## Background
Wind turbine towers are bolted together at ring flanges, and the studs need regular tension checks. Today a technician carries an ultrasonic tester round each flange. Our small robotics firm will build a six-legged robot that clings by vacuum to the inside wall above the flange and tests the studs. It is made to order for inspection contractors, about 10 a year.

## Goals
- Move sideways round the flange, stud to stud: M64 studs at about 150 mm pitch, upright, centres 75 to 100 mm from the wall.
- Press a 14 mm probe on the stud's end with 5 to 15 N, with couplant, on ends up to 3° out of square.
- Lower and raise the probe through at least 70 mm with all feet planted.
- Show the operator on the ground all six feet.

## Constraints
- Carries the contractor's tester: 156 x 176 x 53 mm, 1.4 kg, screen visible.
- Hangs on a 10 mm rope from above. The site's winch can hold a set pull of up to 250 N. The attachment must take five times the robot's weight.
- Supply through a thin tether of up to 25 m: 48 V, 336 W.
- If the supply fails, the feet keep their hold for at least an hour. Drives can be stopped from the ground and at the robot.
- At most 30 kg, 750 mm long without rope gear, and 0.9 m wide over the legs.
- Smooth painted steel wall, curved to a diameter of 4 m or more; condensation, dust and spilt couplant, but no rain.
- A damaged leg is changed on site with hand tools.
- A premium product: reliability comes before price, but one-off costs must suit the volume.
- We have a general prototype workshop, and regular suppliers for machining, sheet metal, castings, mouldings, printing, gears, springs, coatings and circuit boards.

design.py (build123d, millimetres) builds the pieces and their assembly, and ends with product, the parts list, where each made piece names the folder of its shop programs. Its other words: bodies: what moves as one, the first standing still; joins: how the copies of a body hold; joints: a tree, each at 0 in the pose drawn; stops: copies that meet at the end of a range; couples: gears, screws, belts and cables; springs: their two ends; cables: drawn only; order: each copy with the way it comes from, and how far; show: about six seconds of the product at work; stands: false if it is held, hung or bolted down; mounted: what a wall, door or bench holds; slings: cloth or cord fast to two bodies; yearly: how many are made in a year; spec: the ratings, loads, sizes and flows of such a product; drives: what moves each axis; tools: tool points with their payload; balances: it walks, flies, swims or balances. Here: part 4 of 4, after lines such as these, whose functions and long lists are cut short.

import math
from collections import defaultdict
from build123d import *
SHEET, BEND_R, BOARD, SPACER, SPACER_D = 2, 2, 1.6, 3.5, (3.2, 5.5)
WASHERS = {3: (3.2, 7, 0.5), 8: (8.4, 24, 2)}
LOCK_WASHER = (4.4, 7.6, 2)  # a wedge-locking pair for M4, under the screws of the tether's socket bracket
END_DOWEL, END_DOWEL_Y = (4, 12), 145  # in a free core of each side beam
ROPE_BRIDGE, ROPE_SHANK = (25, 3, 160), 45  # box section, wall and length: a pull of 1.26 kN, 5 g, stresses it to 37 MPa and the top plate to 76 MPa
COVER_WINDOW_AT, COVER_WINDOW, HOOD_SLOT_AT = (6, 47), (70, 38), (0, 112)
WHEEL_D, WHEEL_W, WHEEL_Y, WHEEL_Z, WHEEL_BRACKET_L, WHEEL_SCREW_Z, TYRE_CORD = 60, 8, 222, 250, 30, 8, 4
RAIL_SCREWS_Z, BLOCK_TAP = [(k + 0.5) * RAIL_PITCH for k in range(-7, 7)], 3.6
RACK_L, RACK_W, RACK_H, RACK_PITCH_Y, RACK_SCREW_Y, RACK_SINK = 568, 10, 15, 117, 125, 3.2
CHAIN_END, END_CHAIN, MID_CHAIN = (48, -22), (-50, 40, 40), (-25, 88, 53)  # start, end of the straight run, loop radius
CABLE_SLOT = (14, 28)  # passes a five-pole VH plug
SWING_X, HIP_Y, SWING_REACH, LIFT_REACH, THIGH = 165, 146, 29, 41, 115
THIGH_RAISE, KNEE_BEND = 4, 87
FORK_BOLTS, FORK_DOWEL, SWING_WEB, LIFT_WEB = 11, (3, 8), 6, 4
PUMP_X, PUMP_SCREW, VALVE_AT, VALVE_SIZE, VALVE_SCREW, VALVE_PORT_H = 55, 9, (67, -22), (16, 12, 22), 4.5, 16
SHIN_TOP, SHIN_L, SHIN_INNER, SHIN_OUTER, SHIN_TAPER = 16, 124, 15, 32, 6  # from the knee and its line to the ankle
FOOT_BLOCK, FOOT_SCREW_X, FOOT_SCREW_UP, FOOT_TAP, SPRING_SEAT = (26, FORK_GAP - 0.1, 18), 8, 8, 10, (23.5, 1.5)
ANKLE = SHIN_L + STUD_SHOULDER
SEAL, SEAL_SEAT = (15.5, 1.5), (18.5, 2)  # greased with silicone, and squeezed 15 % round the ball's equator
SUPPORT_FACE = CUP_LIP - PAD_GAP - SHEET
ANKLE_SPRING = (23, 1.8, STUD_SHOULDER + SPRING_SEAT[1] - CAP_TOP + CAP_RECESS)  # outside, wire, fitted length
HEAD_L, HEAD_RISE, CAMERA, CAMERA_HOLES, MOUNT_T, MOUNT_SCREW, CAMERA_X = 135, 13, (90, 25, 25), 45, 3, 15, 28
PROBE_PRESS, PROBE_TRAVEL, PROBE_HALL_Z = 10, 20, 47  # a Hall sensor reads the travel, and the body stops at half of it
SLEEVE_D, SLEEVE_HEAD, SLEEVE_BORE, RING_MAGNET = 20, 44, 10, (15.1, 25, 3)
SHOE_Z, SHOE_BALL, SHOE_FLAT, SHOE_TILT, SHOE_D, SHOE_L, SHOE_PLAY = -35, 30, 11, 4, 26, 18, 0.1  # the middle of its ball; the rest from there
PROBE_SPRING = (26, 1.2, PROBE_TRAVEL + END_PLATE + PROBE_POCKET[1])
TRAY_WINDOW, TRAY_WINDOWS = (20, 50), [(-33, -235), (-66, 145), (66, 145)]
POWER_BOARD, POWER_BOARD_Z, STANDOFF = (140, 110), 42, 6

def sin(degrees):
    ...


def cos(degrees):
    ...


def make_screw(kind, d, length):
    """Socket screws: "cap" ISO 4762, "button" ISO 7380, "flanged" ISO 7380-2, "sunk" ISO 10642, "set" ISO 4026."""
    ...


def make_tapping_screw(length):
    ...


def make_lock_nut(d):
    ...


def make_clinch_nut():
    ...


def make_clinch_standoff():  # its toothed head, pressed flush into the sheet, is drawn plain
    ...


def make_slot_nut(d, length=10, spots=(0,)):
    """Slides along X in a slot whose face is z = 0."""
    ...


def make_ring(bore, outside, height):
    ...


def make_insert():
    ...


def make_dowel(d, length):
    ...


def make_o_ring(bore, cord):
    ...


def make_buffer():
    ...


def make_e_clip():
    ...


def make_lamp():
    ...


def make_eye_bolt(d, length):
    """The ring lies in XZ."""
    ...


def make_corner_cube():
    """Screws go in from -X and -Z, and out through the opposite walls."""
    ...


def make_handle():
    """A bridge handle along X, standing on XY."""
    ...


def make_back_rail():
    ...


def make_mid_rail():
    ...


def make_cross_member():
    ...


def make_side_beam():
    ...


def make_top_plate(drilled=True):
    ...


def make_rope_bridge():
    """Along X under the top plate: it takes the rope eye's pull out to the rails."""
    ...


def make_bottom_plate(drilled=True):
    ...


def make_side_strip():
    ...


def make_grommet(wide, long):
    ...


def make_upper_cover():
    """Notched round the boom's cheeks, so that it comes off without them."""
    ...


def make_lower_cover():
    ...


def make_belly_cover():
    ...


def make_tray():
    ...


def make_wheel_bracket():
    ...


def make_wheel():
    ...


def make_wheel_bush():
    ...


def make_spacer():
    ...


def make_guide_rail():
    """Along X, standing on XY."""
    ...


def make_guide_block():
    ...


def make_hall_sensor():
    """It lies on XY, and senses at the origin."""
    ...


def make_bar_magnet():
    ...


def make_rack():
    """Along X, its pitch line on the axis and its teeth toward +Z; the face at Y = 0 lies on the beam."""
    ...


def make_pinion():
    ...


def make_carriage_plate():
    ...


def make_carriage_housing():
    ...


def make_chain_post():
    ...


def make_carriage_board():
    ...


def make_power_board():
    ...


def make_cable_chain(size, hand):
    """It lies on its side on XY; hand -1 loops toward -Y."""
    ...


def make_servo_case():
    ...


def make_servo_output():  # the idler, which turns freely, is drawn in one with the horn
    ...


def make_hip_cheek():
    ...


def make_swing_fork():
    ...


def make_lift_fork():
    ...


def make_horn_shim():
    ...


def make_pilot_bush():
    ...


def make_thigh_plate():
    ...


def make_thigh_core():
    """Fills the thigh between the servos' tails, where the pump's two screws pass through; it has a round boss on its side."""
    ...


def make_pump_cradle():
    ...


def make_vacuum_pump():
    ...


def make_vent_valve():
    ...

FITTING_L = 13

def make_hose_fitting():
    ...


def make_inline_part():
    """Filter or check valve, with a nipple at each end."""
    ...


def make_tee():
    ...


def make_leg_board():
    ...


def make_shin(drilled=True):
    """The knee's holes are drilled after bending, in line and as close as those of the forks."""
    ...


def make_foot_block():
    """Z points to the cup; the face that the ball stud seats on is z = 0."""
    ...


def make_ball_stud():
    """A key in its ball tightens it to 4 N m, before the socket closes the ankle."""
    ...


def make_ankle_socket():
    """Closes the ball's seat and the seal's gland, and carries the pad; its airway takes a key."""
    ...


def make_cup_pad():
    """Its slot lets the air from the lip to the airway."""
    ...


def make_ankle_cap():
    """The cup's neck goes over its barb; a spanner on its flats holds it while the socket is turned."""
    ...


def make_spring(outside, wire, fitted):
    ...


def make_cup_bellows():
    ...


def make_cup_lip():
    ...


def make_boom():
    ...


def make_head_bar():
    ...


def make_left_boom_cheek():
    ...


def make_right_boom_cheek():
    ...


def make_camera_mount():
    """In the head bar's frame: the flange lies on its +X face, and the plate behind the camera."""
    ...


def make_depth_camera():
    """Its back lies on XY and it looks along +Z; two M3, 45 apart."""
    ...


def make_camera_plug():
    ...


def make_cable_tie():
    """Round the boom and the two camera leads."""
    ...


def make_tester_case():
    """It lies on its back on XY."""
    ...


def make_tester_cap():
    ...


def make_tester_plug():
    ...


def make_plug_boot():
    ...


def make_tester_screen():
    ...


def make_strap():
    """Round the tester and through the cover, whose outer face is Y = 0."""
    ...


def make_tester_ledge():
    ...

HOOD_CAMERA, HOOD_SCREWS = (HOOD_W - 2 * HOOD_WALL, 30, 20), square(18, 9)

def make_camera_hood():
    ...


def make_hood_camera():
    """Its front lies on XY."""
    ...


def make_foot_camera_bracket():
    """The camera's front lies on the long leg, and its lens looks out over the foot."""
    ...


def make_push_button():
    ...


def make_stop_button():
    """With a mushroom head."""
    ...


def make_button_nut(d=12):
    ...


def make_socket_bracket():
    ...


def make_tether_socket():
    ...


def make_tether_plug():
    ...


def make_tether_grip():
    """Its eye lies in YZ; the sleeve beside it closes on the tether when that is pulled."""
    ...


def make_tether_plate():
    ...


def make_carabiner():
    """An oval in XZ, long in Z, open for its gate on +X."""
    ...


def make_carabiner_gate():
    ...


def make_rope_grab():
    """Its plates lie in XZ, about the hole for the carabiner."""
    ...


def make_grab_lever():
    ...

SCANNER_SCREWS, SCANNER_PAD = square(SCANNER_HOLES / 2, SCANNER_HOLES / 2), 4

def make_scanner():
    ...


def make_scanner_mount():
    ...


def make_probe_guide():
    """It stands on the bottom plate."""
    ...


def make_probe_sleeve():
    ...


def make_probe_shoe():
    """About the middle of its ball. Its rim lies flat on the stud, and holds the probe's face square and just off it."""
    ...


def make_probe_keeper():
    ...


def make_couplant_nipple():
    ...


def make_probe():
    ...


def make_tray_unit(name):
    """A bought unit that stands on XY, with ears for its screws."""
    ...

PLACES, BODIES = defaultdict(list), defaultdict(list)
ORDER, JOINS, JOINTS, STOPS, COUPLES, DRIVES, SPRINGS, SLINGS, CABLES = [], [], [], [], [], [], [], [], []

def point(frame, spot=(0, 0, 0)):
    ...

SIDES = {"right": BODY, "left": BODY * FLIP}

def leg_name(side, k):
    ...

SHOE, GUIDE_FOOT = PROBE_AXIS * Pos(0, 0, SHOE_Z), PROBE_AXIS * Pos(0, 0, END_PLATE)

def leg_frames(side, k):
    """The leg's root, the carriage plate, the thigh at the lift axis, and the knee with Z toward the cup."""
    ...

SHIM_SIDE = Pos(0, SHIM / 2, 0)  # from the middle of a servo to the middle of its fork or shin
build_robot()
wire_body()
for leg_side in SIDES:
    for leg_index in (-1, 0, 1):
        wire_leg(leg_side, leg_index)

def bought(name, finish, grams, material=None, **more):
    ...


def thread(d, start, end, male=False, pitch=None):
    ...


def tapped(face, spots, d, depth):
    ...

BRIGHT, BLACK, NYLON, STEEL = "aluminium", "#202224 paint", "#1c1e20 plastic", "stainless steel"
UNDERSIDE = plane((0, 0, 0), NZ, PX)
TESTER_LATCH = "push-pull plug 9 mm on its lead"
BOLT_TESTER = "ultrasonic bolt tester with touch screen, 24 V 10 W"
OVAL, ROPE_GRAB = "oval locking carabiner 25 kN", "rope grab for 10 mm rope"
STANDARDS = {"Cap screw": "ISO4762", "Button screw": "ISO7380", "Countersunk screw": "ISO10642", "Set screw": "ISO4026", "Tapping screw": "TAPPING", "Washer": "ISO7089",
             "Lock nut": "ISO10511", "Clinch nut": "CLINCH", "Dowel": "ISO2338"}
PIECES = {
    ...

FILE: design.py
    "Vent valve": bought("3/2 solenoid valve 24 V 1 W, M5, normally open to the pump", "#a9aeb4 paint", 18, threads=tapped(UNDERSIDE, [(s * VALVE_SCREW, 0) for s in (-1, 1)], 3, 5)
                         + [thread(5, (s * VALVE_SIZE[0] / 2, 0, VALVE_PORT_H), (s * (VALVE_SIZE[0] / 2 - 5), 0, VALVE_PORT_H)) for s in (-1, 1)]),
    "Hose fitting": bought("push-in fitting M5 with seal ring, for 4 mm tube", "brass", 3, threads=[thread(5, (0, 0, 0), (0, 0, -4), True)]),
    "Check valve": bought("in-line check valve for 4 mm tube", "white plastic", 2, "PP"),
    "Filter": bought("in-line vacuum filter with water-repellent membrane, for 4 mm tube", NYLON, 3, "PP"),
    "Tee": bought("tee for 4 mm tube", "#d4dcd6 plastic", 1, "PP"),
    "Status lamp": {"bought": "LED 5", "finish": "#58ffb0 plastic"},
    "Buffer": {"bought": "FOOT 6x3"},
    "Ankle seal": {"bought": "ORING {}x{}".format(*SEAL), "material": "rubber NBR"},

    "Tyre": {"bought": f"ORING {WHEEL_D - 2 * TYRE_CORD}x{TYRE_CORD}", "material": "rubber EPDM"},
    "E-clip": {"bought": "DIN6799 12"},
    "Insert M3x6": {"bought": "INSERT M3x6"},
    "Flanged screw M4x6": bought("flanged button screw ISO 7380-2 M4 x 6", STEEL, 1.2, threads=[thread(4, (0, 0, 0), (0, 0, -6), True)]),
    "Lock washer M4": bought("wedge-locking washer pair DIN 25201 M4", STEEL, 0.5, "stainless steel 316"),
    "Large washer M8": bought("large washer ISO 7093 M8", STEEL, 6),
    **{f"Slot nut M{d}": bought(f"T-nut M{d} with spring ball, for slot 6", STEEL, 2.4, threads=[thread(d, (0, 0, -0.6), (0, 0, -5))]) for d in (3, 4, 5)},
    "Nut bar": bought("T-nut bar for slot 6, M4 at 40 pitch", BRIGHT, 50, threads=[thread(4, (x, 0, -0.6), (x, 0, -5)) for x in RAIL_SCREWS_Z]),
    "Clinch standoff": {"bought": f"STANDOFF M3x{SHEET + STANDOFF}"},
    **{name: bought(f"edge grommet {wide} x {long} for 2 mm sheet", "black rubber", round((wide + long) / 60, 1), "rubber EPDM")
       for name, (wide, long) in (("Grommet", CABLE_SLOT), ("Tray grommet", TRAY_WINDOW), ("Window grommet", COVER_WINDOW))},
    "Tether grip": bought("cable grip with side eye, for 4 mm cable, 500 N", "#3a3c3e plastic", 8),
    "Tether socket": bought("locking push-pull panel socket M12, two poles, 60 V 15 A", STEEL, 12, threads=[thread(12, (0, 0, 0), (0, 0, -12), True, 0.75)]),
    "Tether plug": bought("locking push-pull plug with cord grip, two poles, 60 V 15 A", NYLON, 18),
    "Tester plug": bought(TESTER_LATCH, STEEL, 7),
    "Plug boot": bought(TESTER_LATCH, "#3c78b4 plastic", 1, "TPU"),
    "Corner cube": bought("corner cube for 20-series profile", BRIGHT, 10),
    "Handle": bought("bridge handle, M5 at 120", "#2c2f30 plastic", 55, "PA6-GF30"),
    "Rope eye": bought(f"forged lifting eye bolt M8 x {ROPE_SHANK}, grade 8, 4 kN working load", STEEL, 68, threads=[thread(8, (0, 0, 0), (0, 0, -ROPE_SHANK), True)]),
    "Line eye": bought("eye bolt M5 x 10", STEEL, 14, threads=[thread(5, (0, 0, 0), (0, 0, -10), True)]),
    "Tether eye": bought("eye bolt M5 x 12", STEEL, 14, threads=[thread(5, (0, 0, 0), (0, 0, -12), True)]),
    "Side eye": bought("eye bolt M5 x 32", STEEL, 17, threads=[thread(5, (0, 0, 0), (0, 0, -32), True)]),
    "Carabiner": bought(OVAL, BRIGHT, 60),
    "Carabiner gate": bought(OVAL, "#e08a14 paint", 12),
    "Rope grab": bought(ROPE_GRAB, "#e08a14 paint", 160),
    "Grab lever": bought(ROPE_GRAB, "#4a4e52 plastic", 20),
    "Tester case": bought(BOLT_TESTER, "#484b4e paint", 1150),
    "Tester cap": bought(BOLT_TESTER, BRIGHT, 90),
    "Tester screen": bought(BOLT_TESTER, "#8f90a4 plastic", 40),
    "Strap": bought("hook-and-loop cinch strap 25 mm", "#1c2220 fabric", 14, "fabric"),
    "Probe": bought("ultrasonic probe 5 MHz, 14 mm", STEEL, 22),
    "Depth camera": bought("depth camera 90 x 25 x 25, USB 5 V 2 W", "#e4e2e4 paint", 72, threads=tapped(UNDERSIDE, [(s * CAMERA_HOLES / 2, 0) for s in (-1, 1)], 3, 4.5)),
    "Camera plug": bought("USB-C plug on its lead", NYLON, 4, "PVC"),
    "Cable tie": bought("cable tie 4.8 mm", NYLON, 1, "PA6"),
    "Hood camera": bought("USB camera 5 V 1.5 W", "#30343a paint", 55, threads=tapped(Plane.XY, HOOD_SCREWS, 3, 5)),
    "Foot camera": bought("USB camera 5 V 1.5 W, with a lens of 80 x 60 degrees", "#30343a paint", 55, threads=tapped(Plane.XY, HOOD_SCREWS, 3, 5)),
    "Laser scanner": bought("laser scanner 50 x 50 x 70, USB 5 V 2.5 W", "#26282a plastic", 160, threads=tapped(UNDERSIDE, SCANNER_SCREWS, 3, 6)),
    "Power button": bought("lit momentary push button M12, 24 V 2 A", STEEL, 12, threads=[thread(12, (0, 0, 0), (0, 0, -12), True, 0.75)]),
    "Stop button": bought("latching stop button M16 with 30 mm mushroom head and two opening contacts, 24 V 2 A", "#c8241c plastic", 20, threads=[thread(16, (0, 0, 0), (0, 0, -12), True, 1)]),
    "Stop nut": bought("panel nut M16 x 1", STEEL, 2, threads=[thread(16, (0, 0, 0), (0, 0, 2.5), pitch=1)]),
    "Button nut": bought("panel nut M12 x 0.75", STEEL, 1, threads=[thread(12, (0, 0, 0), (0, 0, 2.5), pitch=0.75)]),
    "Computer": bought("fanless computer 24 V 25 W, with six USB ports", "#303236 paint", 620),
    "Network switch": bought("Ethernet switch with tether modem, 24 V 4 W", "#303236 paint", 190),
    "Converter": bought("isolated DC converter and charger, 36 to 60 V in, 24 V 10 A, with input fuse and a relay that opens when the input fails", BRIGHT, 780),
    "Battery": bought("Li-ion battery 6S2P 21.6 V 8 Ah, 70 A peak, with protection, thermistor, 60 A fuse and an on/off input that waits 3 s", "#24406c plastic", 1100),
    "Contactor": bought("safety contactor 24 V 60 A with two contacts in series", "#d8cc30 plastic", 140),
    "Couplant pump": bought("peristaltic pump 24 V 3 W", "#343a3a plastic", 130),
    "Couplant tank": bought("couplant tank 200 ml", "white plastic", 60, "HDPE"),
}
PIECES.update({name: {"bought": f"{STANDARDS[kind]} {size}", "finish": STEEL} for name in PLACES for kind, _, size in [name.rpartition(" ")] if kind in STANDARDS})
for piece_name, piece in PIECES.items():
    if "folder" in piece:
        piece["folder"] = piece["folder"] or piece_name.lower().replace(" ", "_")


def placed(name, shape):
    return [place * shape for place in PLACES[name]]


if __name__ == "__main__":
    assembly = Compound(children=[
        *placed("Bottom plate", make_bottom_plate()),  # Bottom plate
        *placed("Probe guide", make_probe_guide()),  # Probe guide
        *placed("Probe spring", make_spring(*PROBE_SPRING)),  # Probe spring
        *placed("Probe sleeve", make_probe_sleeve()),  # Probe sleeve
        *placed("Probe shoe", make_probe_shoe()),  # Probe shoe
        *placed("Probe keeper", make_probe_keeper()),  # Probe keeper
        *placed("Tray", make_tray()),  # Tray
        *placed("Spacer", make_spacer()),  # Spacer
        *placed("Power board", make_power_board()),  # Power board
        *placed("Mid rail", make_mid_rail()),  # Mid rail
        *placed("Side beam", make_side_beam()),  # Side beam
        *placed("Rack", make_rack()),  # Rack
        *placed("Wheel bracket", make_wheel_bracket()),  # Wheel bracket
        *placed("Wheel", make_wheel()),  # Wheel
        *placed("Wheel bush", make_wheel_bush()),  # Wheel bush
        *placed("Back rail", make_back_rail()),  # Back rail
        *placed("Cross member", make_cross_member()),  # Cross member
        *placed("Scanner mount", make_scanner_mount()),  # Scanner mount
        *placed("Top plate", make_top_plate()),  # Top plate
        *placed("Rope bridge", make_rope_bridge()),  # Rope bridge
        *placed("Socket bracket", make_socket_bracket()),  # Socket bracket
        *placed("Side strip", make_side_strip()),  # Side strip
        *placed("Carriage plate", make_carriage_plate()),  # Carriage plate
        *placed("Pinion", make_pinion()),  # Pinion
        *placed("Carriage board", make_carriage_board()),  # Carriage board
        *placed("Carriage housing", make_carriage_housing()),  # Carriage housing
        *placed("Hip cheek", make_hip_cheek()),  # Hip cheek
        *placed("Thigh plate", make_thigh_plate()),  # Thigh plate
        *placed("Thigh core", make_thigh_core()),  # Thigh core
        *placed("Pump cradle", make_pump_cradle()),  # Pump cradle
        *placed("Leg board", make_leg_board()),  # Leg board
        *placed("Lift fork", make_lift_fork()),  # Lift fork
        *placed("Swing fork", make_swing_fork()),  # Swing fork
        *placed("Horn shim", make_horn_shim()),  # Horn shim
        *placed("Pilot bush", make_pilot_bush()),  # Pilot bush
        *placed("Ball stud", make_ball_stud()),  # Ball stud
        *placed("Ankle cap", make_ankle_cap()),  # Ankle cap
        *placed("Ankle socket", make_ankle_socket()),  # Ankle socket
        *placed("Cup pad", make_cup_pad()),  # Cup pad
        *placed("Ankle spring", make_spring(*ANKLE_SPRING)),  # Ankle spring
        *placed("Foot block", make_foot_block()),  # Foot block
        *placed("Shin", make_shin()),  # Shin
        *placed("Chain post", make_chain_post()),  # Chain post
        *placed("Belly cover", make_belly_cover()),  # Belly cover
        *placed("Foot camera bracket", make_foot_camera_bracket()),  # Foot camera bracket
        *placed("Upper cover", make_upper_cover()),  # Upper cover
        *placed("Camera hood", make_camera_hood()),  # Camera hood
        *placed("Tether plate", make_tether_plate()),  # Tether plate
        *placed("Lower cover", make_lower_cover()),  # Lower cover
        *placed("Tester ledge", make_tester_ledge()),  # Tester ledge
        *placed("Left boom cheek", make_left_boom_cheek()),  # Left boom cheek
        *placed("Right boom cheek", make_right_boom_cheek()),  # Right boom cheek
        *placed("Boom", make_boom()),  # Boom
        *placed("Head bar", make_head_bar()),  # Head bar
        *placed("Right camera mount", make_camera_mount()),  # Right camera mount
        *placed("Left camera mount", make_camera_mount()),  # Left camera mount
        *placed("E-clip", make_e_clip()),  # E-clip
        *placed("Probe", make_probe()),  # Probe
        *placed("Couplant nipple", make_couplant_nipple()),  # Couplant nipple
        *placed("Ring magnet", make_ring(*RING_MAGNET)),  # Ring magnet
        *placed("Bar magnet", make_bar_magnet()),  # Bar magnet
        *placed("Hall sensor", make_hall_sensor()),  # Hall sensor
        *placed("Computer", make_tray_unit("Computer")),  # Computer
        *placed("Contactor", make_tray_unit("Contactor")),  # Contactor
        *placed("Network switch", make_tray_unit("Network switch")),  # Network switch
        *placed("Couplant pump", make_tray_unit("Couplant pump")),  # Couplant pump
        *placed("Converter", make_tray_unit("Converter")),  # Converter
        *placed("Battery", make_tray_unit("Battery")),  # Battery
        *placed("Couplant tank", make_tray_unit("Couplant tank")),  # Couplant tank
        *placed("Guide rail", make_guide_rail()),  # Guide rail
        *placed("Guide block", make_guide_block()),  # Guide block
        *placed("Tyre", make_o_ring(WHEEL_D - 2 * TYRE_CORD, TYRE_CORD)),  # Tyre
        *placed("Clinch standoff", make_clinch_standoff()),  # Clinch standoff
        *placed("Grommet", make_grommet(*CABLE_SLOT)),  # Grommet
        *placed("Tray grommet", make_grommet(*TRAY_WINDOW)),  # Tray grommet
        *placed("Window grommet", make_grommet(*COVER_WINDOW)),  # Window grommet
        *placed("Tether grip", make_tether_grip()),  # Tether grip
        *placed("Tether socket", make_tether_socket()),  # Tether socket
        *placed("Tether plug", make_tether_plug()),  # Tether plug
        *placed("Nut bar", make_slot_nut(4, RACK_L, RAIL_SCREWS_Z)),  # Nut bar
        *placed("Corner cube", make_corner_cube()),  # Corner cube
        *placed("Handle", make_handle()),  # Handle
        *placed("Line eye", make_eye_bolt(5, 10)),  # Line eye
        *placed("Tether eye", make_eye_bolt(5, 12)),  # Tether eye
        *placed("Laser scanner", make_scanner()),  # Laser scanner
        *placed("Rope grab", make_rope_grab()),  # Rope grab
        *placed("Grab lever", make_grab_lever()),  # Grab lever
        *placed("Rope eye", make_eye_bolt(8, ROPE_SHANK)),  # Rope eye
        *placed("Carabiner", make_carabiner()),  # Carabiner
        *placed("Carabiner gate", make_carabiner_gate()),  # Carabiner gate
        *placed("Side eye", make_eye_bolt(5, 32)),  # Side eye
        *placed("Buffer", make_buffer()),  # Buffer
        *placed("Leg servo case", make_servo_case()),  # Leg servo case
        *placed("Leg servo output", make_servo_output()),  # Leg servo output
        *placed("Drive servo case", make_servo_case()),  # Drive servo case
        *placed("Drive servo output", make_servo_output()),  # Drive servo output
        *placed("Vacuum pump", make_vacuum_pump()),  # Vacuum pump
        *placed("Vent valve", make_vent_valve()),  # Vent valve
        *placed("Hose fitting", make_hose_fitting()),  # Hose fitting
        *placed("Check valve", make_inline_part()),  # Check valve
        *placed("Filter", make_inline_part()),  # Filter
        *placed("Tee", make_tee()),  # Tee
        *placed("Status lamp", make_lamp()),  # Status lamp
        *placed("Ankle seal", make_o_ring(*SEAL)),  # Ankle seal
        *placed("Cup bellows", make_cup_bellows()),  # Cup bellows
        *placed("Cup lip", make_cup_lip()),  # Cup lip
        *placed("Cable chain B", make_cable_chain(END_CHAIN, -1)),  # Cable chain B
        *placed("Cable chain A", make_cable_chain(END_CHAIN, 1)),  # Cable chain A
        *placed("Long cable chain", make_cable_chain(MID_CHAIN, -1)),  # Long cable chain
        *placed("Hood camera", make_hood_camera()),  # Hood camera
        *placed("Foot camera", make_hood_camera()),  # Foot camera
        *placed("Power button", make_push_button()),  # Power button
        *placed("Stop button", make_stop_button()),  # Stop button
        *placed("Stop nut", make_button_nut(16)),  # Stop nut
        *placed("Button nut", make_button_nut()),  # Button nut
        *placed("Tester case", make_tester_case()),  # Tester case
        *placed("Tester cap", make_tester_cap()),  # Tester cap
        *placed("Tester screen", make_tester_screen()),  # Tester screen
        *placed("Tester plug", make_tester_plug()),  # Tester plug
        *placed("Plug boot", make_plug_boot()),  # Plug boot
        *placed("Strap", make_strap()),  # Strap
        *placed("Cable tie", make_cable_tie()),  # Cable tie
        *placed("Depth camera", make_depth_camera()),  # Depth camera
        *placed("Camera plug", make_camera_plug()),  # Camera plug
        *placed("Button screw M2.5x10", make_screw("button", 2.5, 10)),  # Button screw M2.5x10
        *placed("Button screw M2.5x5", make_screw("button", 2.5, 5)),  # Button screw M2.5x5
        *placed("Button screw M2.5x6", make_screw("button", 2.5, 6)),  # Button screw M2.5x6
        *placed("Button screw M2.5x8", make_screw("button", 2.5, 8)),  # Button screw M2.5x8
        *placed("Button screw M3x10", make_screw("button", 3, 10)),  # Button screw M3x10
        *placed("Button screw M3x30", make_screw("button", 3, 30)),  # Button screw M3x30
        *placed("Button screw M3x6", make_screw("button", 3, 6)),  # Button screw M3x6
        *placed("Button screw M3x8", make_screw("button", 3, 8)),  # Button screw M3x8
        *placed("Button screw M4x10", make_screw("button", 4, 10)),  # Button screw M4x10
        *placed("Button screw M4x8", make_screw("button", 4, 8)),  # Button screw M4x8
        *placed("Button screw M5x10", make_screw("button", 5, 10)),  # Button screw M5x10
        *placed("Button screw M5x12", make_screw("button", 5, 12)),  # Button screw M5x12
        *placed("Button screw M5x16", make_screw("button", 5, 16)),  # Button screw M5x16
        *placed("Button screw M5x40", make_screw("button", 5, 40)),  # Button screw M5x40
        *placed("Cap screw M2.5x10", make_screw("cap", 2.5, 10)),  # Cap screw M2.5x10
        *placed("Cap screw M3x12", make_screw("cap", 3, 12)),  # Cap screw M3x12
        *placed("Cap screw M3x45", make_screw("cap", 3, 45)),  # Cap screw M3x45
        *placed("Cap screw M3x6", make_screw("cap", 3, 6)),  # Cap screw M3x6
        *placed("Cap screw M3x8", make_screw("cap", 3, 8)),  # Cap screw M3x8
        *placed("Cap screw M4x16", make_screw("cap", 4, 16)),  # Cap screw M4x16
        *placed("Cap screw M4x20", make_screw("cap", 4, 20)),  # Cap screw M4x20
        *placed("Cap screw M4x35", make_screw("cap", 4, 35)),  # Cap screw M4x35
        *placed("Cap screw M4x8", make_screw("cap", 4, 8)),  # Cap screw M4x8
        *placed("Cap screw M5x12", make_screw("cap", 5, 12)),  # Cap screw M5x12
        *placed("Cap screw M5x14", make_screw("cap", 5, 14)),  # Cap screw M5x14
        *placed("Cap screw M5x20", make_screw("cap", 5, 20)),  # Cap screw M5x20
        *placed("Clinch nut M3", make_clinch_nut()),  # Clinch nut M3
        *placed("Countersunk screw M3x6", make_screw("sunk", 3, 6)),  # Countersunk screw M3x6
        *placed("Dowel 3x8", make_dowel(*FORK_DOWEL)),  # Dowel 3x8
        *placed("Dowel 4x12", make_dowel(*END_DOWEL)),  # Dowel 4x12
        *placed("Flanged screw M4x6", make_screw("flanged", 4, 6)),  # Flanged screw M4x6
        *placed("Insert M3x6", make_insert()),  # Insert M3x6
        *placed("Large washer M8", make_ring(*WASHERS[8])),  # Large washer M8
        *placed("Lock nut M2.5", make_lock_nut(2.5)),  # Lock nut M2.5
        *placed("Lock nut M3", make_lock_nut(3)),  # Lock nut M3
        *placed("Lock nut M4", make_lock_nut(4)),  # Lock nut M4
        *placed("Lock nut M5", make_lock_nut(5)),  # Lock nut M5
        *placed("Lock nut M8", make_lock_nut(8)),  # Lock nut M8
        *placed("Lock washer M4", make_ring(*LOCK_WASHER)),  # Lock washer M4
        *placed("Set screw M3x6", make_screw("set", 3, 6)),  # Set screw M3x6
        *placed("Slot nut M3", make_slot_nut(3)),  # Slot nut M3
        *placed("Slot nut M4", make_slot_nut(4)),  # Slot nut M4
        *placed("Slot nut M5", make_slot_nut(5)),  # Slot nut M5
        *placed("Tapping screw 2.9x9.5", make_tapping_screw(9.5)),  # Tapping screw 2.9x9.5
        *placed("Washer M3", make_ring(*WASHERS[3])),  # Washer M3
    ])

LEGS = [leg_name(side, k) for side in SIDES for k in (-1, 0, 1)]


DRAW_IN, CROUCH, SPREAD, STEP, FOOT_RISE = 60, 30, 40, 30, 20


def foot_at(leg, right, off):
    """Lift and knee that put the ankle so far to the right of its place in the working stance, and off the wall."""
    slant = KNEE_BEND - THIGH_RAISE
    x = THIGH * cos(THIGH_RAISE) + ANKLE * cos(slant) - DRAW_IN + (right if leg.startswith("right") else -right)
    y = ANKLE * sin(slant) - THIGH * sin(THIGH_RAISE) - CROUCH - off
    bend = math.degrees(math.acos((x * x + y * y - THIGH ** 2 - ANKLE ** 2) / (2 * THIGH * ANKLE)))
    rise = math.degrees(math.atan2(ANKLE * sin(bend), THIGH + ANKLE * cos(bend)) - math.atan2(y, x))
    lean = 0 if off else (bend - rise - 90) * (1 if leg.startswith("right") else -1)  # a cup lies flat on the wall, and springs back when it is lifted
    return {f"{leg} lift": round(rise - THIGH_RAISE, 1), f"{leg} knee": round(bend - KNEE_BEND, 1), f"{leg} ankle.lean": round(lean, 1)}


def feet_at(right):
    return {joint: value for leg in LEGS for joint, value in foot_at(leg, right, 0).items()}


def along_body(travel, swing):
    """The end carriages stay spread; a left leg's joints count the other way."""
    rows = {"lower": -SPREAD, "middle": 0, "upper": SPREAD}
    return {f"{leg} {joint}": value if leg.startswith("right") else -value for leg in LEGS for joint, value in (("carriage", travel + rows[leg.split()[1]]), ("swing", swing))}


def air_way(side, k):
    """From inside a cup, through ankle and foot block, to the tube; the six feet are alike."""
    knee = leg_frames(side, k)[3] * SHIM_SIDE
    return {"of": "air", "bar": -0.7, "in": point(knee, (0, 0, ANKLE + SUPPORT_FACE - 3)), "out": point(knee, (0, 0, SHIN_L - FOOT_BLOCK[2] - FITTING_L + 4)), "bore": 2}


product = {
    "name": "Six-legged bolt inspection robot",
    "yearly": 10,
    "pieces": PIECES,
    "bodies": dict(BODIES),
    "joins": JOINS,
    "joints": JOINTS,
    "stops": STOPS,
    "couples": COUPLES,
    "drives": DRIVES,
    "springs": SPRINGS,
    "slings": SLINGS,
    "cables": CABLES,
    "order": ORDER,
    "tools": [{"on": "Probe-1", "at": point(SHOE, (0, 0, -SHOE_L)), "payload_kg": 1}],
    "show": [{"move": {**feet_at(-STEP / 2), **along_body(0, 0)}, "seconds": 0.7},
             *({"move": foot_at(leg, *spot), "seconds": 0.2} for leg in LEGS for spot in ((0, FOOT_RISE), (STEP / 2, 0))),
             {"move": feet_at(-STEP / 2), "seconds": 0.4},
             {"move": along_body(33, 8), "seconds": 0.6},
             {"move": {**along_body(33 + PROBE_PRESS, 8), "probe": PROBE_PRESS}, "seconds": 0.25},
             {"light": True, "seconds": 0.4},
             {"move": {**along_body(33, 8), "probe": 0}, "seconds": 0.2},
             {"move": along_body(-43, -8), "seconds": 1.2}],
    "balances": True,
    "stands": False,
    "mounted": ["Rope grab-1"],
    "spec": {"grams": 24000, "volts": 48, "watts": 336,
             "flows": [air_way("right", 1)]},
}
